Subject: Stand-on tow tractor for harvest trains

Hello,

We supply transport systems to vegetable greenhouses. We need a battery tow tractor that a driver rides standing, and that also follows the guide wire in the concrete without a driver. Our growers lose too many hours bringing trolleys to the packing hall. We expect to sell 60 a year.

A full train weighs 3.7 t and runs on level paths. To start it we want 2,350 N of pull on dry concrete. Speed is 3.6 km/h driverless; with a driver, 10.5 km/h without a train and 6 km/h with a full one. A few 2% ramps, up to 10 m long, are always driven by a person. A shift has four hours of driving, half of it with a full train. Charging must finish within 12 hours from a 230 V, 16 A socket. Our vans carry spares for 24 V systems and 1.2 kW traction motors, so please keep to those ratings.

The narrowest path is 800 mm wide and the parking bays are 1,700 mm deep. Our tail lifts take 450 kg. Nothing may hang lower than 30 mm. The trolley's drawbar eye sits 220 mm above the floor, takes a 16 mm pin, is up to 60 mm high and needs 25 mm free ahead of the pin. The guide wire carries 5.2 kHz.

Drivers weigh up to 100 kg and step on and off all day, so the step must stay under 180 mm. They lean back with up to 500 N and hold on to the steering with up to 300 N. Driverless, the tractor must meet EN ISO 3691-4 and stop a full train before it reaches a person. The air is humid and the floors are often wet.

The tractor should cost us no more than €12,000 to build, with under €10,000 of special tooling in total.

Regards,
Product management, greenhouse transport

---

## What a 3.7 t train asks

I take rolling resistance as 1.5% of weight and the tractor as 385 kg.

- Level, driverless: 4,085 kg × 9.81 × 0.015 = 600 N, continuous.
- 2% ramp with a driver: 4,185 kg × 9.81 × 0.035 = 1,440 N, for 10 m.
- Start: 2,350 N at the tyres leaves 1,750 N to accelerate tractor and train at 0.43 m/s².

The mass limit makes grip the first problem: a light tractor must pull hard.

## The main choices

| Choice | Taken | Alternative | Why it loses |
|---|---|---|---|
| Driven axle | Rear, through a differential | One driven and steered front wheel | With 100 kg on it, it grips 0.7 × 981 / (1 + 0.7 × 220/775) = 570 N |
| Battery | Lithium iron phosphate, 60 kg | Lead-acid, about 30 Wh/kg | 4.3 kWh weighs 144 kg; the tractor reaches 459 kg even without ballast |
| Steering | Servo follows a sensor on the handlebar | Handlebar linked to the wheel | Guidance needs the servo anyway, and the bar would swing with no driver |
| Covers | Folded sheet | Deep-drawn panels | Press tools for the cowl alone would exceed the tooling limit |

## Weight over the driven wheels

The battery stands over the rear axle, the driver just ahead of it, and the steering and electrics in a front tower. The wheelbase is 775 mm. The rear axle carries 285 kg, and the pull at 220 mm height adds to it. Of this, 10 kg is ballast: two 20 mm plates, welded on the shelves beside the battery box, right over the axle. A pull of 2,350 N and the tractor's own rolling ask 2,407 N of the tyres. Without the ballast they would grip 0.7 × 2,700 / (1 − 0.7 × 220/775) = 2,359 N on dry concrete with no driver; with it they grip 0.7 × (2,800 + 2,350 × 220/775) = 2,427 N.

The bought transaxle has a 1.2 kW motor and a 25:1 reduction. Since the front wheel does not drive, no lead crosses the steering bearing. The transaxle rises into the rear tub, its axle tubes through slots in the chassis sides, and is bolted under two brackets with eight M10 screws.

| Axis | Needed | Available |
|---|---|---|
| Rear wheels, start | 2,407 N × 0.17 m / 2 = 205 N m each | 17.4 × 25 × 0.92 / 2 = 200 N m each for 20 s, 2% short |
| Rear wheels, level | 600 N | 8.2 × 25 × 0.92 / 0.17 = 1,110 N |
| Steering at standstill | 0.7 × 1,360 N × 0.08 m / 4 = 19 N m | 90 N m rated, 180 peak |

In each 30 mm half shaft, counted as 26 mm round under its keyway, 200 N m gives 58 MPa of torsion. The transaxle takes 450 N m at peak, against 400 N m used.

## A low step in a narrow frame

The platform lies between the axles, so its tread is only 159 mm high. Beside it, each chassis side is just 44 mm tall and 8 mm thick. The front wheel carries 1,360 N with a driver at mid-platform. Ignoring the relieving weight of tower and driver, that bends each side by 1,360 × 0.59 / 2 = 401 N m, or 155 MPa. Doubled over a floor joint it is 310 MPa. On this cautious sum S235 would yield, so the sides are S355.

Behind the driver's heels the chassis sides rise to close off the tyres. The mast at the back of the battery box carries the backrest, charger and beacon.

## Steering above a sealed ring

A 120 × 240 × 33 mm slewing ring carries the fork. Its seat is milled into the 15 mm deck after the frame is welded, because welding would distort a finished seat. A servo with a 40:1 head drives a 100-tooth gear through a 20-tooth pinion, 200:1 in all. A separate encoder on the same gear checks the servo.

The handlebar turns ±75° and the fork ±90°. The steering angle also limits speed: 10.5 km/h up to 10°, 3.6 km/h at 57°. Sideways tipping is estimated at 0.39 g with a driver, and the limit keeps bends to 0.2 g.

## Stopping before a person

The spring-applied brake gives 8 × 25 / 0.17 = 1,180 N. From 1 m/s a full train stops in 0.5 × 4,085 / 1,180 = 1.73 m, rolling resistance ignored. On wet concrete the tyres slip at about 1,050 N, and it takes 0.5 × 4,085 / 1,050 = 1.95 m. A 2 m protective field would leave 0.05 m of that for reaction, so the scanner's is set to 2.5 m. The scanner looks 2° down, just over the bumper, so that its plane drops below 200 mm from 0.25 m ahead.

A 4 m warning field slows the train to 0.3 m/s. The bumper is a springy band 272 mm ahead of the nose, on two hinges with switches. It should trip after about 60 to 75 mm, which leaves some 200 mm to stop in; this is still to be tested.

## Hitch

Two folded jaws leave 70 mm for the drawbar eye, centred at 220 mm, with 30 mm free ahead of the 16 mm pin. Pulled at mid-gap, the pin sees 2,350 × 78 / 4 = 46 N m, or 114 MPa. C45 yields above 300 MPa and carries that.

## Pieces and processes at 60 a year

| Pieces | Material | Process and what it asks |
|---|---|---|
| Chassis sides, platform, bulkhead | S355, 6 and 8 mm | Laser, folds where needed; 10 mm inside radius in 8 mm |
| Rear plate, battery floor, tub front, ballast | S235, 20 mm | Laser, drill, tap; flat |
| Drive deck | S235, 15 mm | Laser; ring seat milled after welding |
| Mast, tower, mudguards | S235, 4 and 6 mm | Laser, fold, weld |
| Cowl, console, battery cover | DC01, 2 mm | Laser, fold; flat facets only |
| Rear rims | DC01, 3 mm | Spun; round, with open dishes |
| Steering gear, pinions | C45 | Turned, hobbed; room for the hob to run out |
| Carrier plate; rear hubs | S355; C45 | Turned; hubs also broached |
| Bumper band | 301 spring strip, 0.8 mm | Laser, rolled |
| Column | S235 square tube | Sawn, drilled |
| Grips, head shells, board cover | PA12 | Powder printed; no moulds |
| Electrical plate, antenna bracket | Aluminium 5052 | Laser; the plate is tapped, the bracket folded |

The frame and covers are powder coated against the damp. Bought parts include the transaxle, slewing ring, servo, battery, charger, scanner, tyres and front wheel.

## Leads and the electrical plate

Battery and motor leads run in a duct under the platform and rise through the deck into the tower. Drives, fuses, safety relay and control board sit on one aluminium plate, wired on the bench. The handlebar's lead passes down its hollow shaft.

## Assembly and service

1. Weld the frame, mill the ring seat, coat.
2. Raise the transaxle; fit wheels and hitch.
3. Fit antenna, scanner and bumper hinges, then slewing ring, fork and gear.
4. Fit the wired plate, servo and handlebar.
5. Fit the band, then slide the battery in from the platform.
6. Fit kick plate, tread, charger and backrest, then the covers.

The cowl stands on two pegs and one screw holds it. With the fork turned across, one bolt frees the front wheel. The battery slides out forward once its cover, the kick plate, two screws and its leads are off.

## Check against the brief

The motor torque asked for below is not yet in the model that follows. It holds up the release, as do the tests of the scanner field on wet floors and of the motor braking.

| Target | Verdict |
|---|---|
| 2,350 N on dry concrete | Missed by 2% at the hitch, which gets about 2,300 N: the motor gives 2,354 N at the tyres for 20 s, within 2,427 N of grip, and the tractor's own rolling takes 57 N. It needs 2,407 × 0.17 / (25 × 0.92) = 17.8 N m from the motor instead of 17.4, which the transaxle's maker must confirm; the grip is to be tested |
| 3.7 t on the level | Met: 600 N needed, 1,110 N continuous |
| 3.6, 6 and 10.5 km/h | 3.6 and 10.5 km/h met, at 0.65 and 0.23 kW. 6 km/h not shown: at 1.5% the full train takes 1.12 of 1.2 kW; its rolling resistance must be measured and stay under 1.6% |
| 2% ramp, 10 m | Met on dry concrete: 1,200 × 0.92 / 1,440 = 0.77 m/s climbs it in 13 s, within the motor's 20 s. Wet grip, about 1,620 N with a driver, is to be tested |
| Shift | To be tested; 2 h at 1.12 kW take 2.2 of 4.3 kWh, before electrical losses and runs without a full train |
| Charging within 12 h | Met: 180 Ah / 20 A = 9 h |
| 24 V, 1.2 kW | Met: 24 V battery, 1.2 kW motor |
| 800 mm path | Met: 698 mm over the bumper |
| 1,700 mm bay | Met: 1,514 mm, bumper to hitch |
| 450 kg | Met: 385 kg, with the ballast |
| 30 mm clearance | Met: 42 mm, under the antenna |
| Drawbar | Met: 70 mm gap centred at 220 mm, 16 mm pin, 30 mm free |
| 5.2 kHz wire | Tracking to be tested; the antenna must be ordered for this frequency, which the model doesn't name |
| 100 kg driver, 180 mm step | Step met: 159 mm. At doubled load the chassis sides see 310 of S355's 355 MPa; fatigue at the platform's welds is still to be worked out |
| 500 N on the backrest | 51 MPa at the mast's root; the flanges at its foot to be tested |
| 300 N on the steering | 300 N × 0.239 m gives 49 MPa in the shaft at its upper bearing; neck and printed grips to be tested |
| EN ISO 3691-4, stopping | To be tested, dry and wet: of the 2.5 m field, 2.5 − 1.73 = 0.77 m remains for reaction on dry concrete and 2.5 − 1.95 = 0.55 m on wet. The rest of the standard isn't shown: performance levels and the hazard zones of an 800 mm path must be assessed |
| Humid air, wet floors | To be tested; contactor, safety relay, converter, radio and most other bought electrics have no sealing rating yet and need one |
| €12,000; €10,000 tooling | Not costed, which must be done before release; folded sheet, spun rims and printed shells serve both |

Weak spots:

- On wet concrete (0.42) pull falls to 1,330 N. The tyres then slip at about 1,050 N of braking, so the stop takes 1.95 m plus the reaction. Wet routes need a lower driverless speed until the 2.5 m protective field is tested in the wet; a field of that length may stop the train more often at bends.
- With a driver at 6 km/h, the spring brake alone would need about 4.9 m to stop a full train. In hand mode the motor therefore brakes along with it until standstill, instead of being cut off at once, and eases off when the wheels slow faster than a full train can, because they slip or pull nothing. The safety relay cuts the motor at once if the speed does not fall. Together 1,180 + 1,200 / 1.67 = 1,900 N stops the train in 3.1 m on dry concrete; this is to be tested, as the tyres slip at 0.7 × 3,400 / (1 + 0.7 × 220/775) = 1,990 N. On wet concrete they slip at about 1,280 N, still to be tested, so the stop takes up to 4.9 m and drivers must go slower. Down a 2% ramp the slope takes 820 of the 1,900 N, and even a dry stop needs 5.4 m; the controller needs a lower speed limit there.
- Without power the handlebar does not steer, and a full train at 6 km/h runs on for about 4.9 m. This stays open: the steering drive needs a backup supply until standstill.
- The antenna hangs 6 mm below the toe guard, which must be deepened to cover it and still clear 30 mm.
- The cowl's vents are open; water that drips into the steering gear leaves through a drain.

design.py (build123d, millimetres) builds the pieces and their assembly, and ends with product, the parts list, where each made piece names the folder of its shop programs. Part 1 of 4:

FILE: design.py
"""Stand-on greenhouse tow tractor, wire-guided. x runs forward from the rear axle, y to the driver's left, z up from the floor."""
from functools import cache
from math import acos, asin, atan2, cos, degrees, hypot, pi, radians, sin, tan

from build123d import *


UP, DOWN, FORE, AFT, LEFT, RIGHT = (0, 0, 1), (0, 0, -1), (1, 0, 0), (-1, 0, 0), (0, 1, 0), (0, -1, 0)
SIDES = (1, -1)  # left, right
ON, UNDER = (Align.CENTER, Align.CENTER, Align.MIN), (Align.CENTER, Align.CENTER, Align.MAX)
CLEAR = {3: 3.4, 4: 4.5, 5: 5.5, 6: 6.6, 8: 9, 10: 11, 12: 13.5}  # clearance holes, ISO 273
PITCH = {3: 0.5, 4: 0.7, 5: 0.8, 6: 1, 8: 1.25, 10: 1.5, 12: 1.75}
CLINCH = {4: (5.4, 7.9, 2), 6: (8.7, 11, 4)}  # self-clinching nuts: hole, body, height
BEND = {0.8: 4, 2: 2, 3: 4, 4: 4, 6: 8, 8: 10}  # inside radius for each thickness
KEYS = {14: (5, 5, 3, 2.3), 30: (8, 7, 4, 3.3)}  # DIN 6885 for each shaft: width, height, depth in the shaft and in the hub

# Sheet and plate
skin_t, light_t, wall_t, floor_t, frame_t, hitch_t, deck_t, block_t = 2, 3, 4, 6, 8, 8, 15, 20
leaf_t, bulkhead_t, back_t, top_t, neck_t, lever_t = 5, 6, 6, 6, 10, 10
tub_t = 20  # the three plates that box in the driven axle
edge_break, band_edge_break = 0.3, 0.2  # on the outer plates and on the bumper band
K5, N7 = 0.005, 0.01  # interference on the radius of a bearing's shaft and of its housing

# Chassis
tail_x, box_x, tub_y, guard_y = -208, 106, 230, 340
sill_z, floor_z, deck_z = 95, 145, 360
taper_x = (196, 480)
tub_x = box_x - wall_t
gate_z, floor_notch = 317, (30, 152)  # the battery's floor and the edge that it slides out over are level; cables drop through the floor's corners
runner_x, runner_y, runner_size, runner_pitch, runner_mouth = -45, 105, (250, 30, 6), 200, 13.2
guard_outline = [(186, 100), (186, 262), (90, deck_z)]
ballast_y, ballast_size = 249.5, (180, 177)  # a 5 kg plate on each shelf over the rear axle, for grip
platform_gap, kick_gap = 0.5, 1.5  # to the chassis sides, where these rise beside the wheels
duct_y, duct_w, duct_h = -45, 130, 42  # cable duct under the platform

# Battery box and mast
box_y, mast_x, hood_z, shoulder_z, mast_z, mast_top_y = 155, -138, 1150, 1190, 1285, 85
cover_line = [(mast_x + 2, 694), (55, 662), (box_x, 594), (box_x, 378)]
cover_hinge = (box_x + 6, 377)
cover_hinge_y = 85  # torque hinges keep the cover shut and keep it from falling
tray_x, tray_y, tray_z, tray_border = (-96, 52), (-60, 150), 752, 10
box_vents = [(x, z) for x in (-45, 10) for z in (565, 590, 615)]  # left side only
pad_rows = [(968, 128, 22, 30), (990, 152, 52, 72), (1040, 163, 60, 106), (1105, 166, 62, 122), (1190, 157, 66, 110), (1280, 138, 68, 82), (1338, 122, 58, 62), (1358, 98, 24, 28)]  # z, half width, depth in the middle and at the wings
pad_grooves = [(1025, 96), (1108, 82), (1191, 82), (1274, 82)]  # z, half length
charger_at, charger_size = (20, 887), (210, 150, 74)  # it ends under the pad, and comes out forward with the pad on
inlet_at, socket_at = (-118, 885), (-97, 775)
earth_at = (-136, 812)
beacon_x, aerial_at = -173, (-195, 60)
battery_x, battery_y, battery_z = (-172, 92), 147, 612
battery_glands, charge_socket, battery_eye = [(-110, 100), (-150, 100)], (-150, 130), (-40, 110)

# Tower and cowl
tower_x, tower_y, skirt_z, knee_z, top_z = 503, 180, 345, 620, 1060
nose_x, nose_y, nose_joint_x = 978, 100, 848
cowl_x, knee_x, brow_x, brow_y, brow_side_y, brow_z = 603, 948, 708, 77, 145, 1025
cowl_z, knee_seam = skirt_z + 1.5, 0.58  # the V that the weld fills
tab_z, tab_top_z, lock_z = 1030, 1070, 1045
console_line = [(583, top_z), (465, 960), (465, 468), (tower_x, 468)]
console_screw_run, console_screw_drop = (42, 122), 20
console_low_screw = (485, 595)
console_switch_run, key_y, mode_y, reset_y, gauge_y, stop_y = 88, -108, -66, -24, 34, 98
tower_screw_at = (585, 372)
seal_squeeze, console_seal_t, console_gap = 0.8, 6, 3  # foam strip in the seams of cowl and console
bulkhead_z = 920
vent_count, vent_pitch, vent_first, vent_size = 7, 24, 48, (50, 6)
slot_z, slot_y, notch_y, notch_z = (200, 233), 150, 32, 282
toe_z, toe_in = 48, 17
peg_at, peg_d, peg_height, cowl_foot_w = (958, 62), 8, 11, 44

# Rear wheels; lengths along the half shaft count from the chassis side
tyre_d, tyre_w, wheel_plane = 340, 100, 58
rim_line = [(31.2, 3), (94.6, 3), (98.2, 45), (112, 47)]  # the dished face: radius, depth from the wheel's middle; its back is the 5 degree seat of an 8 inch rim, 202.4
rim_bolts, rim_bolt_circle, rim_bolt_start = 5, 100, 20
rim_stud_circle, rim_stud_length, rim_stud_hole = 156, 16, 10  # studs on the back of the outer half hold the split rim together
hub_pilot_d, hub_seat, hub_end, hub_mouth_d = 62, (18, 70), 85, 46
hub_key = (30, 43, 45)  # shaft, middle, length

# Transaxle; lengths along it count from the middle, to the left
motor_at, motor_d, motor_y, gear_case_y, brake_end = (-104, 215), 156, (-65, 120), (-155, -65), 160
axle_tube_d, axle_tube_end, axle_pad_rise, axle_pad_t, axle_pad_y, axle_screw_x = 60, 240, 35, 14, (182, 204), 43
release_y, release_arm, release_swing = 146, 69, 10
motor_glands, gland_face, gland_z = (-26, -9, 8, 24), 28, 256  # U, V, W, and encoder with thermistor

# Front wheel
steer_x, front_d, front_w, front_rim_d, front_hub_w, fork_gap = 775, 250, 80, 210, 90, 100
axle_hole_d, inner_spacer_bore = 12.5, 13

# Steering
steer_range, steer_stop = 90, 95
ring_z, ring_outer_circle, ring_inner_circle, ring_bore = 300, 216, 144, 120
carrier_d, ring_d, ring_recess, stop_pin_d, stop_pin_length, stop_pin_in = 184, 240, 3, 12, 70, 25
stop_pin_hole, drain_d = stop_pin_d - 0.02, 8  # the stop pin's press fit, and the carrier's drain
module, gear_teeth, pinion_teeth, backlash = 2, 100, 20, 0.15
gear_z, gear_face, servo_plate_z, pinion_hub_d, pinion_length = 360, 18, 398, 30, 34
servo_angle, servo_shaft_d, encoder_shaft_d = 135, 14, 10
post_spots = [(x, s * 135) for x in (655, 725) for s in SIDES]

# The scanner looks 2 degrees down over the band: its plane is under the 200 mm of a lying person from 0.25 m ahead of the band, and 120 high at 2.5 m
scanner_at, scanner_tilt, scanner_screw_x = (954, 280), 2, 908

# Steering head; its own x counts from the column's axis
head_x, head_turn, head_range = 648, 15, 75
column_w, column_z, column_front_z, column_wall = 70, 1070, 1180, 3
bar_at, bar_d, bar_wall, grip_y, grip_lean, grip_length = (-183, 1147), 32, 2.5, 115, 9, 140
shell_rows = [(6, 1188, 1234, 43), (-35, 1160, 1266, 45), (-80, 1159, 1277, 47), (-120, 1146, 1282, 50), (-155, 1118, 1280, 52), (-190, 1108, 1248, 50), (-218, 1122, 1190, 41)]  # x, bottom, top, half width
shell_tail, shell_wall, shell_screw_spots = -216, 3, [(-52, 1203), (-135, 1168)]
brow_band = (-135, 1240, 34, 112, 58)  # the raised band that carries the rocker switches: x, z, length, height, half width
grip_rows = [(-35, 12, 10), (-24, 27, 23), (0, 35, 30), (35, 29, 26), (70, 22, 21), (110, 20, 20), (grip_length, 22, 22)]  # height, half depth, half width
grip_bore, grip_catch, grip_screw_in, throttle_y = 16, 16, 4, 69
head_bearings, head_housing_z, head_circle, sensor_z = (990, 1042), 984, 62, 948
head_pin_d, head_pin_r, head_pin_angle, head_groove_depth = 8, 42, 135, 4.5
junction_at, junction_size, junction_sockets = (-93, 1230), (30, 48, 16), (-19, -9.5, 0, 9.5, 19)

# Bumper
band_t, band_z, band_y, band_front, band_splay = 0.8, (100, 200), 349, 1250, 22
band_corner_x, band_corner_turn, band_radii = 1152, 65, (900, 175, 520)
hinge_at, hinge_swing = (590, 238), 20
pod_x, pod_y, pod_z = (545, 715), 262, (108, 218)
lever_z, knuckle_length, knuckle_d, hinge_pin_d = 115, 88, 22, 10
leaf_holes = [(run, rise) for run in (34, 66) for rise in (-15, 15)]
switch_run = 44
spring_runs, anchor_eye = (50, 75), 8  # return spring, 0.3 N m: where it hooks on the leaf and on the chassis
spring_wire, spring_d, spring_free, spring_rate, spring_initial = 1.1, 13, 50, 0.28, 2.5  # fitted 64 long, it pulls 6.4 N
pod_screw_at = (197, 203)

# Tread plate
tread_x, tread_y, tread_lift, tread_t = (118, 482), (205, 152), 10, 3
stud_pitch, stud_size = 32, (18, 4, 1.2)
buffer_spots = [(x, s * y) for x, y in ((138, 182), (462, 132)) for s in SIDES]
presence_at, mat_size, reader_at = (436, 48), (340, 200), (330, 105)

# Hitch
hitch_z, hitch_gap, hitch_y, hitch_reach, hitch_flange = 220, 70, 90, 56, 58
hitch_pin_x, hitch_pin_d, hitch_pin_length = -246, 16, 120  # 30 free ahead of the pin, for the rim of a drawbar eye
clip_drop, clip_wire, clip_travel = 95, 3.2, 40

# Electrical plate: each unit's y, z, width, height, depth and screw size
panel_y, panel_z, panel_t = 140, (375, 905), 6
units = {"inverter": (-55, 520, 150, 170, 62, 5), "contactor": (56, 545, 56, 70, 60, 5), "fuse": (56, 445, 40, 70, 26, 5), "fuse box": (113, 485, 46, 150, 26, 4), "steering drive": (74, 690, 90, 100, 38, 4),
         "relay": (-102, 700, 68, 90, 85, 4), "converter": (-27, 700, 66, 90, 28, 4), "radio": (92, 830, 70, 70, 26, 4)}
plug_pitch = 20
board_at, board_size, board_inset, board_lift, board_t = (-38, 832), (150, 100), 5, 10, 1.6
header_at, header_size, header_rise, plug_rise = (0, -20), (60, 22), 21, 58  # one sealed 35-way plug for all the board's leads
header_rows, header_pitch, header_hole = (12, 11, 12), 4, 1.75
lid_wall, lid_rim, lid_flange, lid_groove, gasket_size = 3, 8, 5, (4.5, 2), (3, 2.5)
horn_at, antenna_x, antenna_z = (905, -95), 935, 66


def at(x, y, z, out=UP):
    """A place on a face, with its z pointing out of it."""
    return Location(Plane((x, y, z), z_dir=out))


def circle_of(count, d, z, out=UP, start=0):
    return [at(d / 2 * cos(radians(start + 360 * k / count)), d / 2 * sin(radians(start + 360 * k / count)), z, out) for k in range(count)]


def moved(place, spots):
    return [place * spot for spot in spots]


def sunk(spots, depth):
    return [spot * Pos(0, 0, -depth) for spot in spots]


def between(a, b, x):
    """The second coordinate of the line from a to b, where the first is x."""
    return a[1] + (b[1] - a[1]) * (x - a[0]) / (b[0] - a[0])


def side_y(z):
    """Half the tower's width: upright to the knee, leaning in above it."""
    return min(tower_y, between((knee_z, tower_y), (brow_z, brow_side_y), z))


def slope_at(run, drop=0):
    """x and z on the console's slope, so far down it and so far under it."""
    (x, z), tilt = console_line[0], radians(console_tilt)
    return x - run * cos(tilt) + drop * sin(tilt), z - run * sin(tilt) - drop * cos(tilt)


def nose_plan(front, side=tower_y, flat=nose_y, back=nose_joint_x):
    """The five flats round the front of the tower, from left to right."""
    half = [(back, side), (front - side + flat, side), (front, flat)]
    return half + [(x, -y) for x, y in half[::-1]]


def inset(line, gap):
    """The line moved by gap to its right-hand side."""
    ways = [(Vector(b) - Vector(a)).normalized().cross(Vector(UP)) for a, b in zip(line, line[1:])]
    return [tuple(Vector(p) + (a + b) * (gap / (1 + a.dot(b))))[:2] for p, a, b in zip(line, ways[:1] + ways, ways + ways[-1:])]


# Places that follow from the sizes
side_lean = atan2(tower_y - brow_side_y, brow_z - knee_z)
side_wall = wall_t / cos(side_lean)
console_tilt = degrees(atan2(console_line[0][1] - console_line[1][1], console_line[0][0] - console_line[1][0]))
tab_x = between((knee_z, knee_x), (brow_z, brow_x), tab_z)
crown_plan = nose_plan(tab_x - skin_t, side_y(top_z), brow_y - 5, cowl_x - 2)
deck_under, top_under, back_face, panel_x = skirt_z - deck_t, top_z - top_t, tail_x + back_t, tower_x + bulkhead_t
ring_seat, battery_base, axle_pad_z = deck_under + ring_recess, gate_z + runner_size[2], tyre_d / 2 + axle_pad_rise
carrier_z, gear_top, post_length = ring_z - block_t, gear_z + gear_face, servo_plate_z - skirt_z
tread_z, gear_centres = floor_z + tread_lift, module * (gear_teeth + pinion_teeth) / 2

rear_axles = [Location(Plane((0, s * tub_y, tyre_d / 2), x_dir=FORE, z_dir=(0, s, 0))) for s in SIDES]
steer_axis = Pos(steer_x, 0, 0)
drive_axle, motor_axis, front_axle = [Location(Plane((x, 0, z), x_dir=FORE, z_dir=LEFT)) for x, z in ((0, tyre_d / 2), motor_at, (steer_x, front_d / 2))]
axle_brackets = [Pos(0, 0, axle_pad_z) * Rot(0, 0, 90 - 90 * s) for s in SIDES]
release_axis = Pos(motor_at[0], release_y, motor_at[1])
release_handle = release_axis * at(-release_arm, 0, 0, AFT)
fork_cheeks = [steer_axis * Rot(0, 0, 90 - 90 * s) for s in SIDES]
stop_pin = at(-carrier_d / 2, 0, carrier_z + block_t / 2, AFT)
carrier_drain = at(0, 0, carrier_z, DOWN)
scanner_place = Pos(scanner_at[0], 0, scanner_at[1]) * Rot(0, scanner_tilt, 0)
hitch_jaws = [Pos(0, 0, hitch_z) * Rot(90 - 90 * s, 0, 0) for s in SIDES]
hitch_pin_place = Pos(hitch_pin_x, 0, hitch_z + hitch_gap / 2 + hitch_t)
runners = [Pos(runner_x, s * runner_y, gate_z) for s in SIDES]
head_axis = Pos(head_x, 0, 0)
head = head_axis * Rot(0, 0, head_turn)
grips = [head * Pos(bar_at[0], s * grip_y, bar_at[1]) * Rot(0, grip_lean, 0) * Rot(0, 0, 90 - 90 * s) for s in SIDES]
throttles = [head * Pos(bar_at[0], s * throttle_y, bar_at[1]) * Rot(90, 0, 0) for s in SIDES]
servo_axis, encoder_axis = [steer_axis * Rot(0, 0, s * servo_angle) * Pos(gear_centres, 0, 0) for s in SIDES]
hinges = [Pos(hinge_at[0], s * hinge_at[1], 0) for s in SIDES]
levers = [hinge * Pos(0, 0, lever_z + lever_t / 2) * Rot(90 - 90 * s, 0, 0) for hinge, s in zip(hinges, SIDES)]
leaves = [hinge * Pos(0, 0, lever_z + lever_t + knuckle_length / 2) * Rot(90 - 90 * s, 0, 0) * Rot(0, 0, band_splay) for hinge, s in zip(hinges, SIDES)]
stop_blocks = [steer_axis * Rot(0, 0, s * steer_stop) * Pos(-ring_d / 2 - 22, -s * (stop_pin_d + block_t) / 2, deck_under) for s in SIDES]
bumper_switches = [at(hinge_at[0] + switch_run, s * tower_y, lever_z + lever_t / 2, (0, s, 0)) for s in SIDES]
leaf_anchor = at(spring_runs[0], -leaf_t / 2, 0, RIGHT)
wall_anchors = [at(hinge_at[0] + spring_runs[1], s * tower_y, leaves[0].position.Z, (0, s, 0)) for s in SIDES]
spring_ends = [[(anchor * Pos(0, 0, anchor_eye)).position for anchor in (wall, leaf * leaf_anchor)] for wall, leaf in zip(wall_anchors, leaves)]
spring_length = round((spring_ends[0][1] - spring_ends[0][0]).length, 1)
cover_hinges = [Pos(cover_hinge[0], s * cover_hinge_y, cover_hinge[1]) for s in SIDES]
console_normal = (-sin(radians(console_tilt)), 0, cos(radians(console_tilt)))
key_place, mode_place, reset_place, gauge_place, stop_place = [at(slope_at(console_switch_run)[0], y, slope_at(console_switch_run)[1], console_normal) for y in (key_y, mode_y, reset_y, gauge_y, stop_y)]


def upright(x, y, z):
    """On a face that looks forward: own x to the left, own y up."""
    return Location(Plane((x, y, z), x_dir=LEFT, z_dir=FORE))


unit_places = {name: upright(panel_x + panel_t, *size[:2]) for name, size in units.items()}
lid_place = upright(panel_x + panel_t, *board_at)
board_place = lid_place * Pos(0, 0, board_lift)
header_place = board_place * Pos(*header_at, board_t)
charger_place, inlet_place, socket_place, earth_place = [upright(back_face, *spot) for spot in (charger_at, inlet_at, socket_at, earth_at)]

# Screws, each at the face under its head. Set screws, and all screws in the drive and the steering, go in with thread locker
jaw_screws = [at(tail_x - hitch_t, y, hitch_gap / 2 + hitch_flange - 18, AFT) for y in (-60, 0, 60)]
hitch_screws = [jaw * spot for jaw in hitch_jaws for spot in jaw_screws]
runner_holes = [at(s * runner_pitch / 2, 0, runner_size[2]) for s in SIDES]
runner_screws = [place * spot for place in runners for spot in sunk(runner_holes, 1)]
tower_screws = [at(tower_screw_at[0], s * tower_y, tower_screw_at[1], (0, s, 0)) for s in SIDES]
pod_screws = [at(pod_x[1], s * pod_screw_at[0], pod_screw_at[1], FORE) for s in SIDES]
kick_screws = [at(box_x, s * y, z, FORE) for y, z in ((205, 335), (115, 168)) for s in SIDES]
pad_screws = [at(mast_x - wall_t, s * 70, z, AFT) for z in (1040, 1200) for s in SIDES]
battery_screws = [at(tail_x, s * 100, 560, AFT) for s in SIDES]
earth_screw = at(tail_x, *earth_at, AFT)
charger_holes = [at(s * 85, rise, 0, DOWN) for s in SIDES for rise in (-60, 60)]
plug_holes = [at(0, rise, 0, DOWN) for rise in (-18, 18)]
mast_screws = sunk(moved(charger_place, charger_holes) + moved(inlet_place, plug_holes) + moved(socket_place, plug_holes), -back_t)
beacon_holes = [at(0, s * 38, 5) for s in SIDES]
beacon_screws = moved(Pos(beacon_x, 0, mast_z), beacon_holes)
leaf_screw_spots = [at(-2, s * 12, 15, FORE) for s in SIDES]
cover_screws = [hinge * spot for hinge in cover_hinges for spot in leaf_screw_spots]
cover_foot_screws = [hinge * Rot(180, 0, 0) * spot for hinge in cover_hinges for spot in leaf_screw_spots]
console_screws = [at(x, s * side_y(z), z, (0, s * cos(side_lean), sin(side_lean)) if z > knee_z else (0, s, 0)) for s in SIDES for x, z in (*(slope_at(run, console_screw_drop) for run in console_screw_run), console_low_screw)]
lock_place = at(tab_x, 0, lock_z, FORE)
pegs = [Pos(peg_at[0], s * peg_at[1], skirt_z) for s in SIDES]
bracket_holes = [at(s * axle_screw_x, y, 0, DOWN) for s in SIDES for y in axle_pad_y]
axle_screws = [place * spot for place in axle_brackets for spot in sunk(bracket_holes, -axle_pad_t)]
wheel_bolts = circle_of(rim_bolts, rim_bolt_circle, wheel_plane + light_t, UP, rim_bolt_start)
rim_holes = circle_of(rim_bolts, rim_stud_circle, light_t, UP, 180 / rim_bolts)
fork_holes = [at(x, 26, carrier_z - frame_t, DOWN) for x in (-36, 0, 36)]
fork_screws = [Rot(0, 0, 90 - 90 * s) * spot for s in SIDES for spot in fork_holes]
axle_bolt = at(0, fork_gap / 2 + frame_t, front_d / 2, LEFT)
ring_screws = circle_of(8, ring_outer_circle, skirt_z, UP, 22.5)
gear_screws = circle_of(8, ring_inner_circle, gear_top, UP, 22.5)
post_screws = [at(x, y, servo_plate_z + hitch_t) for x, y in post_spots]
servo_screws = circle_of(4, 52, servo_plate_z, DOWN)
encoder_screws = circle_of(3, 48, servo_plate_z, DOWN, 60)
scanner_holes = [at(0, s * 18, 0) for s in SIDES]
scanner_screws = moved(scanner_place, sunk(scanner_holes, -wall_t))
hanger_screws = moved(Pos(scanner_screw_x, 0, skirt_z), scanner_holes)
head_screws = circle_of(4, head_circle, top_z, UP, 45)
sensor_screws = circle_of(2, head_circle, sensor_z - 4, DOWN, 90)
rotor_screw = at(15, 0, sensor_z - 10, FORE)
junction_holes = [at(s * 7, 0, junction_size[2]) for s in SIDES]
junction_screws = moved(Pos(junction_at[0], 0, junction_at[1]), junction_holes)
shell_screws = [at(x, -15, z, RIGHT) for x, z in shell_screw_spots]
rocker_place = Location(Plane((brow_band[0], brow_band[4], brow_band[1]), x_dir=AFT, z_dir=LEFT))
rocker_holes = [at(0, s * 28, 3) for s in SIDES]
rockers = [head * rocker_place, head * Pos(2 * brow_band[0], 0, 0) * Rot(0, 0, 180) * rocker_place]
grip_screw = at(24, -grip_screw_in, 0, FORE)
band_screws = [at(run, leaf_t / 2 + band_t, rise, LEFT) for run, rise in leaf_holes]
tread_screws = [at(x, y, tread_z + tread_t) for x, y in buffer_spots]
reader_holes = [at(s * 52, 0, -6, DOWN) for s in SIDES]
reader_screws = moved(Pos(*reader_at, floor_z - floor_t), reader_holes)
antenna_screws = [at(antenna_x, s * 55, antenna_z + light_t) for s in SIDES]
bracket_screws = [at(nose_x - frame_t - light_t, s * 45, 128, AFT) for s in SIDES]
panel_screws = [at(panel_x + panel_t, s * (panel_y - 12), z, FORE) for z in (panel_z[0] + 12, 630, panel_z[1] - 10) for s in SIDES]
board_holes = [at(s * (board_size[0] / 2 - board_inset), t * (board_size[1] / 2 - board_inset), board_t) for s in (1, 0, -1) for t in SIDES]
header_pins = [((k - (count - 1) / 2) * header_pitch, (1 - row) * header_pitch) for row, count in enumerate(header_rows) for k in range(count)]
lid_screws = [at(s * 55, t * (board_size[1] / 2 + lid_rim + 7), lid_flange) for s in SIDES for t in SIDES]
horn_screw = at(horn_at[0] - 40, horn_at[1] - 30, skirt_z + 3)


def unit_holes(name):
    """The screws through the two feet of a unit on the electrical plate."""
    width, height = units[name][2:4]
    return [at(x, s * (height / 2 + 7), 3) for s in SIDES for x in ((0,) if width < 80 else (12 - width / 2, width / 2 - 12))]


unit_screws = {d: [unit_places[name] * spot for name in units if units[name][5] == d for spot in unit_holes(name)] for d in (4, 5)}

# Cable ways
ways = {  # places, length, width, corner radius, thickness of the plate
    "tub": ([upright(tub_x - tub_t, y, 121) for y in (172, 0, -172)], 74, 32, 15, tub_t),
    "duct": ([upright(tower_x, duct_y, 120)], duct_w - 14, 34, 10, bulkhead_t),
    "sensor": ([upright(tower_x, 72, 120)], 68, 30, 12, bulkhead_t),
    "signal": ([Pos(560, 85, deck_under)], 48, 74, 14, deck_t),
    "power": ([Pos(560, -60, deck_under)], 48, 124, 14, deck_t),
    "nose": ([Pos(915, 112, deck_under)], 30, 30, 14, deck_t)}


# Features that many pieces share

def holes(spots, d, depth):
    with Locations(*spots):
        Cylinder(d / 2, depth, align=UNDER, mode=Mode.SUBTRACT)


def tapped(spots, d, depth):
    """Blind threads, each with the drilled hole that runs on under it."""
    holes(spots, d, depth)
    holes(spots, d - PITCH[d], depth + 3 * PITCH[d])


def block(x, y, z, mode=Mode.ADD):
    with Locations((sum(x) / 2, sum(y) / 2, sum(z) / 2)):
        Box(abs(x[1] - x[0]), abs(y[1] - y[0]), abs(z[1] - z[0]), mode=mode)


def cut_ways(*names):
    for places, length, width, radius, t in (ways[name] for name in names):
        outline = Wire.make_rect(length, width)
        slot = Solid.extrude(Face(outline.fillet_2d(radius, outline.vertices())), Vector(0, 0, t))
        add([place * slot for place in places], mode=Mode.SUBTRACT)


def turned(profile):
    """The solid of a profile of (radius, z) about z."""
    return Solid.revolve(Face(Wire.make_polygon([(r, 0, z) for r, z in profile])), 360, Axis.Z)


def groove(d, start, end, around):
    add(turned([(d / 2, start), (around / 2 + 0.5, start), (around / 2 + 0.5, end), (d / 2, end)]), mode=Mode.SUBTRACT)


def sleeve(bore, d, start, end, edge=0.5):
    """The profile of a plain ring with its outer edges broken."""
    return [(bore / 2, start), (d / 2 - edge, start), (d / 2, start + edge), (d / 2, end - edge), (d / 2 - edge, end), (bore / 2, end)]


def mirrored(half):
    """A whole outline from its half on the positive side of the first coordinate."""
    return half + [(-u, v) for u, v in half[::-1]]


def across(line, y0, y1):
    """Facets from y0 to y1 along a line of (x, z)."""
    return [[(a[0], y0, a[1]), (b[0], y0, b[1]), (b[0], y1, b[1]), (a[0], y1, a[1])] for a, b in zip(line, line[1:])]


def standing(plan, z0, z1, top=None):
    """Facets from z0 to z1 on a line of (x, y); they lean if the line at the top is another."""
    top = top or plan
    return [[(*plan[k], z0), (*plan[k + 1], z0), (*top[k + 1], z1), (*top[k], z1)] for k in range(len(plan) - 1)]


def folded(t, inward, facets, radii=None):
    """Sheet t thick behind flat facets, on the inward side of the first. A facet that shares an edge with an earlier one is bent from it."""
    sharp = [[Vector(p) for p in facet] for facet in facets]
    trimmed, bends = [list(facet) for facet in sharp], []
    normals = [sum((a.cross(b) for a, b in zip(facet, facet[1:] + facet[:1])), Vector()).normalized() for facet in sharp]
    metal = [normals[0] * (1 if normals[0].dot(Vector(inward)) > 0 else -1)]
    for child in range(1, len(sharp)):
        parent, ends = next((k, ends) for k in range(child) if len(ends := [p for p in sharp[k] if p in sharp[child]]) == 2)
        along, corners, into = (ends[1] - ends[0]).normalized(), {}, {}
        for k in (parent, child):
            first, second = (sharp[k].index(p) for p in ends)
            step = 1 if (first + 1) % len(sharp[k]) == second else -1
            into[k] = normals[k].cross(along * step)
            corners[k] = [(first, sharp[k][(first - step) % len(sharp[k])]), (second, sharp[k][(second + step) % len(sharp[k])])]
        angle, hinge = (-into[parent]).get_angle(into[child]), (-into[parent]).cross(into[child]).normalized()
        radius = radii[child - 1] if radii else BEND[t]
        reach = radius + t if into[child].dot(metal[parent]) > 0 else -radius
        setback = abs(reach) * tan(radians(angle / 2))
        span = [pick((p - ends[0] + (q - p) * (setback / (q - p).dot(into[k]))).dot(along) for k in into for _, q in [corners[k][n]]) for n, (p, pick) in enumerate(zip(ends, (max, min)))]
        for k in into:
            for (index, _), run in zip(corners[k], span):
                trimmed[k][index] = ends[0] + along * run + into[k] * setback
        a, b = (trimmed[parent][index] for index, _ in corners[parent])
        edge = Face(Wire.make_polygon([a, b, b + metal[parent] * t, a + metal[parent] * t]))
        bends.append(Solid.revolve(edge, angle, Axis(a + metal[parent] * reach, hinge)))
        metal.append(metal[parent].rotate(Axis((0, 0, 0), hinge), angle))
    flats = [Solid.extrude(Face(Wire.make_polygon(facet)), way * t) for facet, way in zip(trimmed, metal)]
    return flats[0].fuse(*flats[1:], *bends, tol=1e-4).clean()


def dressed(blank, t, size=edge_break, square=lambda edge: False):
    """A sheet piece with the cut edges of both faces broken, as they are dressed by hand with a belt file. Round holes stay square, and the edges that square picks."""
    with BuildPart() as piece:
        add(blank)
        beside = {}
        for face in piece.faces():
            for edge in face.edges():
                beside.setdefault(edge, []).append(face)
        smooth = {edge for edge, faces in beside.items() if faces[0].normal_at(edge @ 0.5).dot(faces[-1].normal_at(edge @ 0.5)) > 0.999}
        flats = [face for face in piece.faces() if face.area > t * face.outer_wire().length / 2]
        skin = {*flats, *(bend for flat in flats for edge in flat.edges() if edge in smooth for bend in beside[edge])}
        rim = [edge for edge, faces in beside.items() if skin.intersection(faces) and edge not in smooth and not edge.is_closed]
        chamfer([edge for edge in rim if not square(edge)], size)
    return piece.part


def teeth(count):
    """The outline of an involute spur gear, 20 degrees, with a tooth on the x axis."""
    pitch_r = module * count / 2
    base_r, root_r, tip_r = pitch_r * cos(radians(20)), pitch_r - 1.25 * module, pitch_r + module

    def point(r, tooth, side):
        roll = acos(base_r / max(r, base_r))
        angle = 2 * pi * tooth / count + side * ((pi * module / 2 - backlash) / 2 / pitch_r + tan(radians(20)) - radians(20) - tan(roll) + roll)
        return Vector(r * cos(angle), r * sin(angle))

    start, edges = max(root_r, base_r), []
    for k in range(count):
        edges += [Edge.make_three_point_arc(*(point(r, k, side) for r in (start, (start + tip_r) / 2, tip_r))) for side in SIDES]
        edges += [Edge.make_line(point(tip_r, k, -1), point(tip_r, k, 1)), Edge.make_line(point(root_r, k, 1), point(root_r, k + 1, -1))]
        if start > root_r:
            edges += [Edge.make_line(point(root_r, k, side), point(start, k, side)) for side in SIDES]
    return Face(Wire(edges))


def other_hand(part):
    with BuildPart() as twin:
        add(part.mirror(Plane.XZ))
    return twin.part


def plain(profile):
    with BuildPart() as piece:
        add(turned(profile))
    return piece.part


# Frame. Its plates share the tractor's origin and are MIG welded in a jig.

def make_chassis_side_blank():
    ledge, (_, knee, crest) = floor_z - floor_t, guard_outline
    wheel_wall = [(knee[0], ledge), knee, (tub_x, between(knee, crest, tub_x))]  # it closes the mudguard between the driver's heel and the tyre
    tub = [(tail_x, sill_z), (taper_x[0], sill_z), (taper_x[0], ledge), *wheel_wall, (tub_x, deck_z - wall_t), (tail_x, deck_z - wall_t)]
    skirt = [(taper_x[1], sill_z), (nose_joint_x, sill_z), (nose_joint_x, skirt_z), (tower_x, skirt_z), (tower_x, ledge), (taper_x[1], ledge)]
    with BuildPart() as side:
        add(folded(frame_t, RIGHT, [[(x, tub_y, z) for x, z in tub], *standing([(taper_x[0], tub_y), (taper_x[1], tower_y)], sill_z, ledge), [(x, tower_y, z) for x, z in skirt]]))
        holes([rear_axles[0]], axle_tube_d + 4, frame_t)
        block((-axle_tube_d / 2 - 2, axle_tube_d / 2 + 2), (tub_y - frame_t, tub_y), (sill_z, tyre_d / 2), Mode.SUBTRACT)  # the transaxle comes up through this slot
        holes(wall_anchors[:1], 5, frame_t)
        holes(bumper_switches[:1], 12.5, frame_t)
    return side.part


@cache
def make_chassis_side_left():
    return dressed(make_chassis_side_blank(), frame_t)


def make_chassis_side_right():
    return other_hand(make_chassis_side_left())


def make_nose_blank():
    with BuildPart() as nose:
        add(folded(frame_t, RIGHT, standing(nose_plan(nose_x), slot_z[0], skirt_z)))
        block((nose_x - frame_t, nose_x), (-notch_y, notch_y), (slot_z[1], notch_z), Mode.SUBTRACT)
        with BuildSketch(Plane.XY.offset(slot_z[0])):  # the scanner's slot, its ends square to the sheet
            end = nose_x + nose_y - slot_y
            Polygon((end - 15, slot_y - 15), (end - 15, 15 - slot_y), (end + 50, -slot_y - 50), (end + 50, slot_y + 50), align=None)
        extrude(amount=slot_z[1] - slot_z[0], mode=Mode.SUBTRACT)
    return nose.part


def make_nose():
    return dressed(make_nose_blank(), frame_t)


def make_apron_blank():
    with BuildPart() as apron:
        add(folded(frame_t, RIGHT, standing(nose_plan(nose_x), sill_z, slot_z[0])))
        holes(sunk(bracket_screws, light_t), 5, frame_t)
    return apron.part


def make_apron():
    return dressed(make_apron_blank(), frame_t)


def make_toe_guard():
    plan, lean = nose_plan(nose_x), atan2(toe_in, sill_z - toe_z)
    with BuildPart() as guard:
        add(folded(wall_t, RIGHT, standing(inset(plan, toe_in + 1), toe_z, sill_z - wall_t * sin(lean) - 0.1, inset(plan, 1))))
    return guard.part


def make_rear_plate_blank():
    with BuildPart() as plate:
        block((tail_x, tail_x + tub_t), (frame_t - tub_y, tub_y - frame_t), (sill_z, deck_z - wall_t))
        holes(sunk(hitch_screws, hitch_t), 10, tub_t)
        with BuildSketch(Plane.YZ.offset(tail_x)):
            with Locations((release_y - 9, motor_at[1])):
                SlotOverall(44, 22)  # for the brake's release handle
        extrude(amount=tub_t, mode=Mode.SUBTRACT)
    return plate.part


def make_rear_plate():
    return dressed(make_rear_plate_blank(), tub_t)


def make_battery_floor():
    side, (notch_x, notch_y) = tub_y - frame_t, floor_notch
    with BuildPart() as floor:
        with BuildSketch(Plane.XY.offset(gate_z - tub_t)) as plan:
            Polygon(*[(x, y) for y, x in mirrored([(side, tail_x + tub_t), (side, notch_x), (notch_y, notch_x), (notch_y, tub_x - tub_t)])[::-1]], align=None)
            fillet(plan.vertices().filter_by(lambda corner: hypot(corner.X - notch_x, abs(corner.Y) - notch_y) < 0.1), 10)
        extrude(amount=tub_t)
        tapped(sunk(runner_screws, runner_size[2] - 1), 5, 13)
    return floor.part


def make_battery_runner():
    with BuildPart() as runner:
        with BuildSketch():
            RectangleRounded(*runner_size[:2], 6)
        extrude(amount=runner_size[2])
        with Locations(*runner_holes):
            CounterSinkHole(CLEAR[5] / 2, runner_mouth / 2, runner_size[2], 90)
    return runner.part


def make_axle_bracket():
    with BuildPart() as bracket:
        block((-axle_screw_x - 15, axle_screw_x + 15), (axle_pad_y[0] - 15, tub_y - frame_t), (0, block_t))
        holes(bracket_holes, 10, block_t)
    return bracket.part


def make_tub_front_blank():
    with BuildPart() as front:
        with BuildSketch(Plane.YZ.offset(tub_x - tub_t)):
            Polygon(*mirrored([(tub_y - frame_t, sill_z), (tub_y - frame_t, deck_z - wall_t), (box_y - wall_t, deck_z - wall_t), (box_y - wall_t, gate_z)]), align=None)
        extrude(amount=tub_t)
        cut_ways("tub")
        tapped(sunk(kick_screws, wall_t), 6, 10)
    return front.part


def make_tub_front():
    return dressed(make_tub_front_blank(), tub_t)


def make_platform_blank():
    notch_x, notch_y = guard_outline[0][0] + platform_gap, tub_y - frame_t - platform_gap
    with BuildPart() as platform:
        with BuildSketch(Plane.XY.offset(floor_z)):
            Polygon(*[(x, y) for y, x in mirrored([(notch_y, tub_x), (notch_y, notch_x), (tub_y, notch_x), (tub_y, taper_x[0]), (tower_y, taper_x[1]), (tower_y, tower_x)])[::-1]], align=None)
        extrude(amount=floor_t, dir=DOWN)
        holes([at(x, y, floor_z) for x, y in buffer_spots], 6, floor_t)
        holes(sunk(reader_screws, 6), 5, floor_t)
        holes([at(*presence_at, floor_z)], 12, floor_t)
    return platform.part


def make_platform():
    return dressed(make_platform_blank(), floor_t)


def make_cable_duct():
    top = floor_z - floor_t
    line = [(duct_y - duct_w / 2, top), (duct_y - duct_w / 2, top - duct_h), (duct_y + duct_w / 2, top - duct_h), (duct_y + duct_w / 2, top)]
    with BuildPart() as duct:
        add(folded(light_t, LEFT, [[(x, *p) for x, p in ((260, a), (tower_x, a), (tower_x, b), (260, b))] for a, b in zip(line, line[1:])]))
    return duct.part


def make_bulkhead_blank():
    inner = tower_y - frame_t
    with BuildPart() as bulkhead:
        with BuildSketch(Plane.YZ.offset(tower_x)):
            Polygon(*mirrored([(inner, sill_z), (inner, skirt_z), (tower_y - wall_t, skirt_z), (tower_y - wall_t, knee_z - 1), (side_y(bulkhead_z) - side_wall, bulkhead_z)]), align=None)
        extrude(amount=bulkhead_t)
        cut_ways("duct", "sensor")
        holes(sunk(panel_screws, panel_t), 6, bulkhead_t)
    return bulkhead.part


def make_bulkhead():
    return dressed(make_bulkhead_blank(), bulkhead_t)


ring_window, ring_recess_d = 186, ring_d + 0.1


def make_drive_deck():
    with BuildPart() as deck:
        with BuildSketch(Plane.XY.offset(deck_under)) as plan:
            Polygon(*inset(nose_plan(nose_x, back=panel_x), frame_t)[::-1], align=None)
            fillet(plan.vertices().filter_by(lambda corner: corner.X > steer_x), BEND[frame_t] + 1)
        extrude(amount=deck_t)
        cut_ways("signal", "power", "nose")
        holes([at(steer_x, 0, skirt_z)], ring_window, deck_t)
        holes([at(steer_x, 0, deck_under, DOWN)], ring_recess_d, ring_recess)  # milled after welding: it seats and centres the slewing ring
        holes(moved(steer_axis, ring_screws), CLEAR[10], deck_t)
        holes([at(x, y, skirt_z) for x, y in post_spots], 8, deck_t)
        holes(hanger_screws, CLEAR[5], deck_t)
        holes(sunk([horn_screw], 3), 6, deck_t)
        holes(pegs, peg_d, deck_t)
    return deck.part


def make_stop_block():
    with BuildPart() as stop:
        Box(36, block_t, deck_under - carrier_z, align=UNDER)
    return stop.part


def make_tower_side_blank():
    (top_x, _), (rear_x, rear_z), (_, step_z), _ = console_line
    front = cowl_x - 2
    lower = [(tower_x, skirt_z), (front, skirt_z), (front, knee_z), (rear_x, knee_z), (rear_x, step_z), (tower_x, step_z)]
    upper = [(rear_x, knee_z), (front, knee_z), (front, top_z), (top_x, top_z), (rear_x, rear_z)]
    with BuildPart() as side:
        add(folded(wall_t, RIGHT, [[(x, side_y(z), z) for x, z in outline] for outline in (lower, upper)]))
        holes(sunk(console_screws[:3], -1), 7.5, wall_t + 2)
        holes(tower_screws[:1], 6, wall_t)
    return side.part


@cache
def make_tower_side_left():
    return dressed(make_tower_side_blank(), wall_t)


def make_tower_side_right():
    return other_hand(make_tower_side_left())


def make_crown():
    with BuildPart() as crown:
        add(folded(wall_t, RIGHT, standing(crown_plan, brow_z - 15, top_z)))
        holes(sunk([lock_place], skin_t), CLEAR[8], wall_t)
    return crown.part


top_rear, head_groove_w = console_line[0][0] + console_gap, head_pin_d + 0.4


def make_top_blank():
    plan = inset(crown_plan, wall_t + 0.1)
    with BuildPart() as plate:
        with BuildSketch(Plane.XY.offset(top_under)) as outline:
            Polygon(*[(top_rear, plan[0][1]), *plan[1:-1], (top_rear, plan[-1][1])][::-1], align=None)
            fillet(outline.vertices().filter_by(lambda corner: corner.X > cowl_x), BEND[wall_t] + 1)
        extrude(amount=top_t)
        holes([at(head_x, 0, top_z)], 36, top_t)
        with Locations(*moved(head_axis, head_screws)):
            CounterSinkHole(CLEAR[5] / 2, 5.6, top_t, 90)
    return plate.part


def make_top_plate():
    with BuildPart() as plate:
        add(make_top_blank())
        with BuildSketch(Plane.XY.offset(top_z)):
            with BuildLine(mode=Mode.PRIVATE) as sweep_of_pin:
                CenterArc((head_x, 0), head_pin_r, head_pin_angle - head_range, 2 * head_range)
            SlotArc(sweep_of_pin.wire(), head_groove_w)
        extrude(amount=-head_groove_depth, mode=Mode.SUBTRACT)  # a blind groove ends the head's travel and lets no water in
    return plate.part


def make_mudguard_blank():
    line = mirrored(guard_outline)
    with BuildPart() as guard:
        add(folded(wall_t, AFT, across(line, 0, guard_y - tub_y)))
    return guard.part


def make_mudguard():
    return dressed(make_mudguard_blank(), wall_t)


def make_ballast():
    with BuildPart() as ballast:
        with BuildSketch():
            RectangleRounded(*ballast_size, 10)
        extrude(amount=block_t)
        chamfer(ballast.faces().sort_by(Axis.Z)[-1].edges(), edge_break)
    return ballast.part


def mast_side():
    edge = inset(cover_line, skin_t)
    wall = [(tail_x, deck_z), (edge[3][0], deck_z), edge[2], edge[1], (mast_x, between(edge[0], edge[1], mast_x)), (mast_x, hood_z), (tail_x, hood_z)]
    with BuildPart() as side:
        add(folded(wall_t, RIGHT, [[(x, box_y, z) for x, z in wall], [(x, y, deck_z) for x, y in ((tail_x, box_y), (edge[3][0], box_y), (tub_x, box_y + 12), (tub_x, tub_y), (tail_x, tub_y))]]))
        fillet([e for e in side.edges().filter_by(Axis.Y) if any(hypot(e.center().X - x, e.center().Z - z) < 0.1 for x, z in edge[1:3])], 4)
    return side.part


def make_mast_side_left_blank():
    with BuildPart() as side:
        add(mast_side())
        with BuildSketch(Plane.XZ.offset(-box_y)):
            with Locations(*box_vents):
                SlotOverall(40, 8)
        extrude(amount=wall_t, mode=Mode.SUBTRACT)
    return side.part


def make_mast_side_right_blank():
    return other_hand(mast_side())


def make_mast_side_left():
    return dressed(make_mast_side_left_blank(), wall_t)


def make_mast_side_right():
    return dressed(make_mast_side_right_blank(), wall_t)


hood_line = mirrored([(box_y, hood_z), (box_y, shoulder_z), (mast_top_y, mast_z)])


def make_mast_hood_blank():
    with BuildPart() as hood:
        add(folded(wall_t, RIGHT, [[(tail_x, *a), (mast_x, *a), (mast_x, *b), (tail_x, *b)] for a, b in zip(hood_line, hood_line[1:])]))
        holes(sunk(beacon_screws, 5), 4, wall_t)
        holes([at(beacon_x, 0, mast_z)], 14, wall_t)
        holes([at(*aerial_at, mast_z)], 8, wall_t)
    return hood.part


def make_mast_hood():
    return dressed(make_mast_hood_blank(), wall_t)


def mast_plate(x, t, bottom):
    """A plate that fills the mast from bottom up to the hood."""
    line = inset(hood_line, -wall_t)
    with BuildPart() as plate:
        with BuildSketch(Plane.YZ.offset(x)) as outline:
            Polygon((line[0][0], bottom), *line[1:-1], (line[-1][0], bottom), align=None)
            fillet(outline.vertices().filter_by(lambda corner: corner.Y > hood_z), BEND[wall_t] + 1)
        extrude(amount=t)
    return plate.part


def make_mast_back_blank():
    with BuildPart() as back:
        add(mast_plate(tail_x, back_t, deck_z - wall_t))
        holes(mast_screws + [earth_screw], CLEAR[5], back_t)
        holes(battery_screws, CLEAR[8], back_t)
        holes(sunk(pad_screws, tail_x - mast_x + wall_t), 18, back_t)  # for the key
    return back.part


def make_mast_back():
    return dressed(make_mast_back_blank(), back_t)


def make_pad_plate():
    with BuildPart() as plate:
        add(mast_plate(mast_x - wall_t, wall_t, 990))
        holes(pad_screws, CLEAR[8], wall_t)
    return plate.part


@cache
def make_bumper_box_left():
    (rear, front), (low, top), short = pod_x, pod_z, pod_y - 14
    lid = [(rear, tower_y), (front, tower_y), (front, short), (front - 40, pod_y), (rear + 20, pod_y), (rear, short)]
    with BuildPart() as box:
        add(folded(wall_t, DOWN, [[(x, y, top) for x, y in lid], *(standing([(x, tower_y), (x, short)], low, top)[0] for x in pod_x)]))
        holes([at(*hinge_at, top)], hinge_pin_d + 0.2, wall_t)
        holes(pod_screws[:1], 6, wall_t)
    return box.part


def make_bumper_box_right():
    return other_hand(make_bumper_box_left())


def make_hinge_lug():
    with BuildPart() as lug:
        with BuildSketch():
            Circle(15)
            Rectangle(30, hinge_at[1] - tower_y, align=(Align.CENTER, Align.MAX))
            Circle(hinge_pin_d / 2 + 0.1, mode=Mode.SUBTRACT)
        extrude(amount=-frame_t)
    return lug.part


# Covers

def on_knee(edge):
    """The seam between the cowl's halves, which is welded and ground flush."""
    return abs((edge @ 0.5).Z - knee_z) < 1.5 * skin_t


def make_cowl_lower_blank(foot=cowl_z):
    front = between((cowl_z, nose_x), (knee_z, knee_x), foot)
    with BuildPart() as cowl:
        add(folded(skin_t, RIGHT, standing(nose_plan(front, back=cowl_x), foot, knee_z, nose_plan(knee_x, back=cowl_x))))
        with Locations(*pegs):
            Box(60, cowl_foot_w + 0.4, 2 * wall_t, mode=Mode.SUBTRACT)  # the feet show in these notches
    return cowl.part


def make_cowl_lower():
    level = make_cowl_lower_blank(skirt_z).split(Plane.XY.offset(cowl_z))  # its foot is dressed level
    return dressed(level, skin_t, square=lambda edge: on_knee(edge) or cowl_z + 0.5 < (edge @ 0.5).Z < cowl_z + wall_t)  # the feet are welded into their notches


def make_cowl_upper_blank():
    facets = standing(nose_plan(knee_x, back=cowl_x), knee_z + knee_seam, brow_z, nose_plan(brow_x, brow_side_y, brow_y, cowl_x))
    foot, crest = Vector(knee_x, 0, knee_z + knee_seam), Vector(brow_x, 0, brow_z)
    root = foot + (crest - foot) * ((tab_z - foot.Z) / (brow_z - foot.Z))
    tab = [(root.X, s * y, z) for s, y, z in ((-1, 62, tab_z), (1, 62, tab_z), (1, 16, tab_top_z), (-1, 16, tab_top_z))]
    facets[2][3:3] = tab[:2]
    slant = Plane(crest, x_dir=LEFT, z_dir=Vector(LEFT).cross(crest - foot))
    with BuildPart() as cowl:
        add(folded(skin_t, RIGHT, [*facets, tab]))
        with BuildSketch(slant):
            with Locations(*[(0, -vent_first - k * vent_pitch) for k in range(vent_count)]):
                SlotOverall(*vent_size)
        extrude(amount=skin_t + 1, both=True, mode=Mode.SUBTRACT)
        holes(sunk([lock_place], -1), CLEAR[10], skin_t + 2)  # wide, for the scatter of the welded cowl
    return cowl.part


def make_cowl_upper():  # the short runs round the brow's bends are drawn square
    return dressed(make_cowl_upper_blank(), skin_t, square=lambda edge: on_knee(edge) or (abs((edge @ 0.5).Z - brow_z) < 3 * skin_t and edge.length < 40))


foot_hole, foot_mouth = peg_d + 0.5, 12
peg_profile = [(0, -12), (peg_d / 2 - 0.4, -12), (peg_d / 2 + 0.02, -10.5), (peg_d / 2 + 0.02, wall_t), (0.8, peg_height), (0, peg_height)]  # cone and countersink find each other from 5 aside


def make_cowl_foot():
    with BuildPart() as foot:
        block((-12, nose_x + 2 - peg_at[0]), (-cowl_foot_w / 2, cowl_foot_w / 2), (0, wall_t))
        with Locations(at(0, 0, 0, DOWN)):
            CounterSinkHole(foot_hole / 2, foot_mouth / 2, wall_t, 90)
    return foot.part


def make_cowl_peg():
    return plain(peg_profile)

def make_cowl_seal():
    line = [(side_y(z), z) for z in (skirt_z + 2, knee_z, brow_z - 16)]
    with BuildPart() as seal:
        with BuildSketch(Plane.YZ):
            Polygon(*line, *inset(line, -wall_t)[::-1], align=None)
        extrude(amount=(2 + seal_squeeze) / 2, both=True)
    return seal.part


def make_console_seal():
    half = crown_plan[0][1] - wall_t - 0.5
    with BuildPart() as seal:  # the console's edge squeezes it by a quarter
        block((top_rear - console_seal_t, top_rear), (-half, half), (top_under, top_z))
    return seal.part


lock_profile = [(0, -14), (3.1, -14), (4, -13.1), (4, 0), (9.5, 0), (10, 0.5), (10, 7), (9, 8), (0, 8)]
lock_relief = (6.2, -2, 0)


def make_cowl_lock():
    with BuildPart() as lock:
        add(turned(lock_profile))
        groove(*lock_relief, 8)
        block((-0.75, 0.75), (-10, 10), (6, 8), Mode.SUBTRACT)
    return lock.part


def make_console_blank():
    (top_x, _), (rear_x, rear_z), (_, step_z), _ = console_line
    tab_end, tab_depth = 140, 36

    def on_side(s, x, z, gap=0.0):
        return x, s * (side_y(z) - side_wall - gap), z

    brow = [on_side(s, rear_x, rear_z, 12) for s in SIDES]
    edges = [[on_side(s, *slope_at(run)) for run in (0, tab_end)] for s in SIDES]
    slope = [*edges[0], *brow, *edges[1][::-1]]
    tabs = [[*edge, *(on_side(s, *slope_at(run, tab_depth)) for run in (tab_end, 30))] for s, edge in zip(SIDES, edges)]
    left, right = [[on_side(s, rear_x, z, gap) for z, gap in ((rear_z - 12, 0.5), (knee_z + 8, 0.5), (knee_z - 4, 0), (step_z + 12, 0), (step_z, 6))] for s in SIDES]
    tabs += [[*edge[2:4], *((tower_x - 3, *p[1:]) for p in edge[3:1:-1])] for edge in (left, right)]  # they brace the panel against a knee
    with BuildPart() as console:
        add(folded(skin_t, DOWN, [slope, [brow[0], *left, *right[::-1], brow[1]], [left[4], right[4], (tower_x - 0.5, *right[4][1:]), (tower_x - 0.5, *left[4][1:])], *tabs]))
        holes(sunk([key_place, mode_place, reset_place, stop_place], -1), 22.5, skin_t + 2)  # IEC 60947 panel holes
        holes(sunk([gauge_place], -1), 52.5, skin_t + 2)
        holes(sunk(console_screws, wall_t - 1), CLINCH[6][0], skin_t + 2)
    return console.part


def make_console():  # the short runs round its tabs, inside the tower, are drawn square
    return dressed(make_console_blank(), skin_t, square=lambda edge: edge.length < 100)


def make_kick_plate_blank():
    half = tub_y - frame_t - kick_gap
    with BuildPart() as plate:
        with BuildSketch(Plane.YZ.offset(tub_x)):
            Polygon(*mirrored([(half, floor_z + 5), (half, deck_z - wall_t - 1), (box_y - wall_t - 1, deck_z - wall_t - 1), (box_y - wall_t - 1, cover_line[3][1] - 2)]), align=None)
        extrude(amount=wall_t)
        holes(kick_screws, CLEAR[6], wall_t)
        holes(sunk(cover_foot_screws, 4), 4, wall_t)
    return plate.part


def make_kick_plate():
    return dressed(make_kick_plate_blank(), wall_t)


def make_battery_cover_blank():
    with BuildPart() as cover:
        add(folded(skin_t, DOWN, across(cover_line, -box_y, box_y)))
        holes(sunk(cover_screws, 4), CLINCH[4][0], skin_t)
    return cover.part


def make_battery_cover():
    return dressed(make_battery_cover_blank(), skin_t)


def make_tray():
    (rear, front), (right, left) = tray_x, tray_y
    plan = [(rear, right), (front, right), (front, left), (rear, left)]
    foot = [(x, y, between(*cover_line[:2], x)) for x, y in plan]
    with BuildPart() as tray:
        add(folded(skin_t, LEFT, [[foot[k], foot[k + 1], (*plan[k + 1], tray_z), (*plan[k], tray_z)] for k in range(3)]))
    return tray.part


def make_tray_back():
    with BuildPart() as back:
        block((tray_x[0], tray_x[0] + skin_t), (tray_y[0] + skin_t, tray_y[1] - skin_t), (between(*cover_line[:2], tray_x[0]), tray_z))
    return back.part


cover_fall = Vector(cover_line[1][0] - cover_line[0][0], 0, cover_line[1][1] - cover_line[0][1])
tray_floor = Location(Plane((sum(tray_x) / 2, sum(tray_y) / 2, between(*cover_line[:2], sum(tray_x) / 2)), x_dir=cover_fall, z_dir=cover_fall.cross(Vector(LEFT))))


def make_tray_mat():
    with BuildPart() as mat:
        with BuildSketch():
            RectangleRounded(tray_x[1] - tray_x[0] - 2 * tray_border, tray_y[1] - tray_y[0] - 2 * tray_border, 4)
        extrude(amount=skin_t)
    return mat.part


tread_outline = [(tread_x[0], -tread_y[0]), (tread_x[1], -tread_y[1]), (tread_x[1], tread_y[1]), (tread_x[0], tread_y[0])]
tread_studs = [(x, y, 45 if (i + j) % 2 else -45) for i in range(11) for j in range(-6, 7) for x, y in [(sum(tread_x) / 2 + (i - 5) * stud_pitch, j * stud_pitch)]
               if abs(y) < between(*zip(tread_x, tread_y), x) - 18 and all(hypot(x - u, y - v) > 24 for u, v in buffer_spots)]


def make_tread_plate():
    length, width, height = stud_size
    stud = Solid.make_wedge(length + 2 * height, height, width + 2 * height, height, height, length + height, width + height, Plane((-length / 2 - height, width / 2 + height, 0), x_dir=FORE, z_dir=RIGHT))
    with BuildPart() as plate:  # the raised pattern is embossed, not rolled in
        with BuildSketch():
            Polygon(*tread_outline, align=None)
        extrude(amount=tread_t)
        chamfer(plate.edges().filter_by(Plane.XY), edge_break)
        for z, mode in ((tread_t, Mode.ADD), (0, Mode.SUBTRACT)):
            add([Pos(x, y, z) * Rot(0, 0, angle) * stud for x, y, angle in tread_studs], mode=mode)
        holes([at(x, y, tread_t) for x, y in buffer_spots], CLEAR[6], tread_t)
    return plate.part


# Hitch

jaw_hole = at(hitch_pin_x, 0, hitch_gap / 2 + hitch_t)


def make_hitch():
    """One of the two jaws; the rear plate is the back of the mouth between them."""
    tip, face = tail_x - hitch_reach, hitch_gap / 2
    jaw = [(tail_x, -hitch_y), (tail_x, hitch_y), (tip + 12, hitch_y), (tip, hitch_y - 12), (tip, 12 - hitch_y), (tip + 12, -hitch_y)]
    with BuildPart() as hitch:
        add(folded(hitch_t, AFT, [*across([(tail_x, face), (tail_x, face + hitch_flange)], -hitch_y, hitch_y), [(x, y, face) for x, y in jaw]]))
        holes(jaw_screws, CLEAR[10], hitch_t)
        holes([jaw_hole], hitch_pin_d + 1, hitch_t)
    return hitch.part


hitch_pin_profile = [(0, -hitch_pin_length), (4, -hitch_pin_length), (hitch_pin_d / 2, 10 - hitch_pin_length), (hitch_pin_d / 2, 0), (13, 0), (14, 1), (14, 34), (12, 36), (0, 36)]
hitch_pin_neck = (18, 6, 28)
clip_hole = at(0, hitch_pin_d / 2, -clip_drop, LEFT)


def make_hitch_pin():
    with BuildPart() as pin:
        add(turned(hitch_pin_profile))
        groove(*hitch_pin_neck, 28)
        holes([clip_hole], clip_wire + 0.5, hitch_pin_d)
    return pin.part


def make_hitch_clip():  # an R-clip; its bow is sprung over the pin
    with BuildPart() as clip:
        with BuildLine() as wire:
            FilletPolyline((0, -24), (0, 44), (-17, 44), (-17, 26), (-6.5, 10), (-10, 0), (-6.5, -10), (-13, -22), radius=clip_wire)
        with BuildSketch(Plane(wire.line @ 0, z_dir=wire.line % 0)):
            Circle(clip_wire / 2)
        sweep()
    return clip.part


# Bumper

def make_bumper_band_blank():  # stainless spring strip
    way, beside = Vector(cos(radians(band_splay)), sin(radians(band_splay))), Vector(-sin(radians(band_splay)), cos(radians(band_splay)))
    start = Vector(hinge_at) + way * 20 + beside * (leaf_t / 2 + band_t)
    half = [(start.X, start.Y), (start.X + (band_y - start.Y) / tan(radians(band_splay)), band_y), (band_corner_x, band_y), (band_front, band_y - (band_front - band_corner_x) * tan(radians(band_corner_turn)))]
    with BuildPart() as band:
        add(folded(band_t, RIGHT, standing(half + [(x, -y) for x, y in half[::-1]], *band_z), band_radii + band_radii[::-1]))
        holes([leaf * spot * Pos(0, 0, 1) for leaf in leaves for spot in band_screws], CLEAR[5], 3)
    return band.part


def make_bumper_band():
    return dressed(make_bumper_band_blank(), band_t, band_edge_break)


def make_hinge_leaf():
    with BuildPart() as leaf:
        block((knuckle_d / 2, 80), (-leaf_t / 2, leaf_t / 2), (-30, 30))
        holes([*sunk(band_screws, band_t), leaf_anchor], 5, leaf_t)
    return leaf.part


knuckle_profile = sleeve(hinge_pin_d, knuckle_d, -knuckle_length / 2, knuckle_length / 2)
knuckle_screw = at(0, hinge_pin_d / 2 + 6, 0, LEFT)


def make_knuckle():
    with BuildPart() as knuckle:
        add(turned(knuckle_profile))
        holes(sunk([knuckle_screw], -1), 5, 9)
    return knuckle.part


def make_switch_lever():
    wall = tower_y - hinge_at[1]
    heel = Vector(-18, wall).rotate(Axis.Z, -hinge_swing)  # meets the chassis at the end of the swing
    with BuildPart() as lever:
        with BuildSketch(Plane.XY.offset(-lever_t / 2)):
            Polygon((-12, 12), (heel.X - 3, heel.Y + 9), (heel.X, heel.Y), (-2, -22), (switch_run - 14, wall + 24), (switch_run + 16, wall + 24), (switch_run + 18, wall), (switch_run + 30, wall), (switch_run + 30, wall + 34), (14, -6), (12, 12), align=None)
        extrude(amount=lever_t)
        holes([at(0, 0, lever_t / 2)], hinge_pin_d + 0.5, lever_t)
    return lever.part


def make_bumper_spring():
    return ring(spring_d - 2 * spring_wire, spring_d, spring_length)
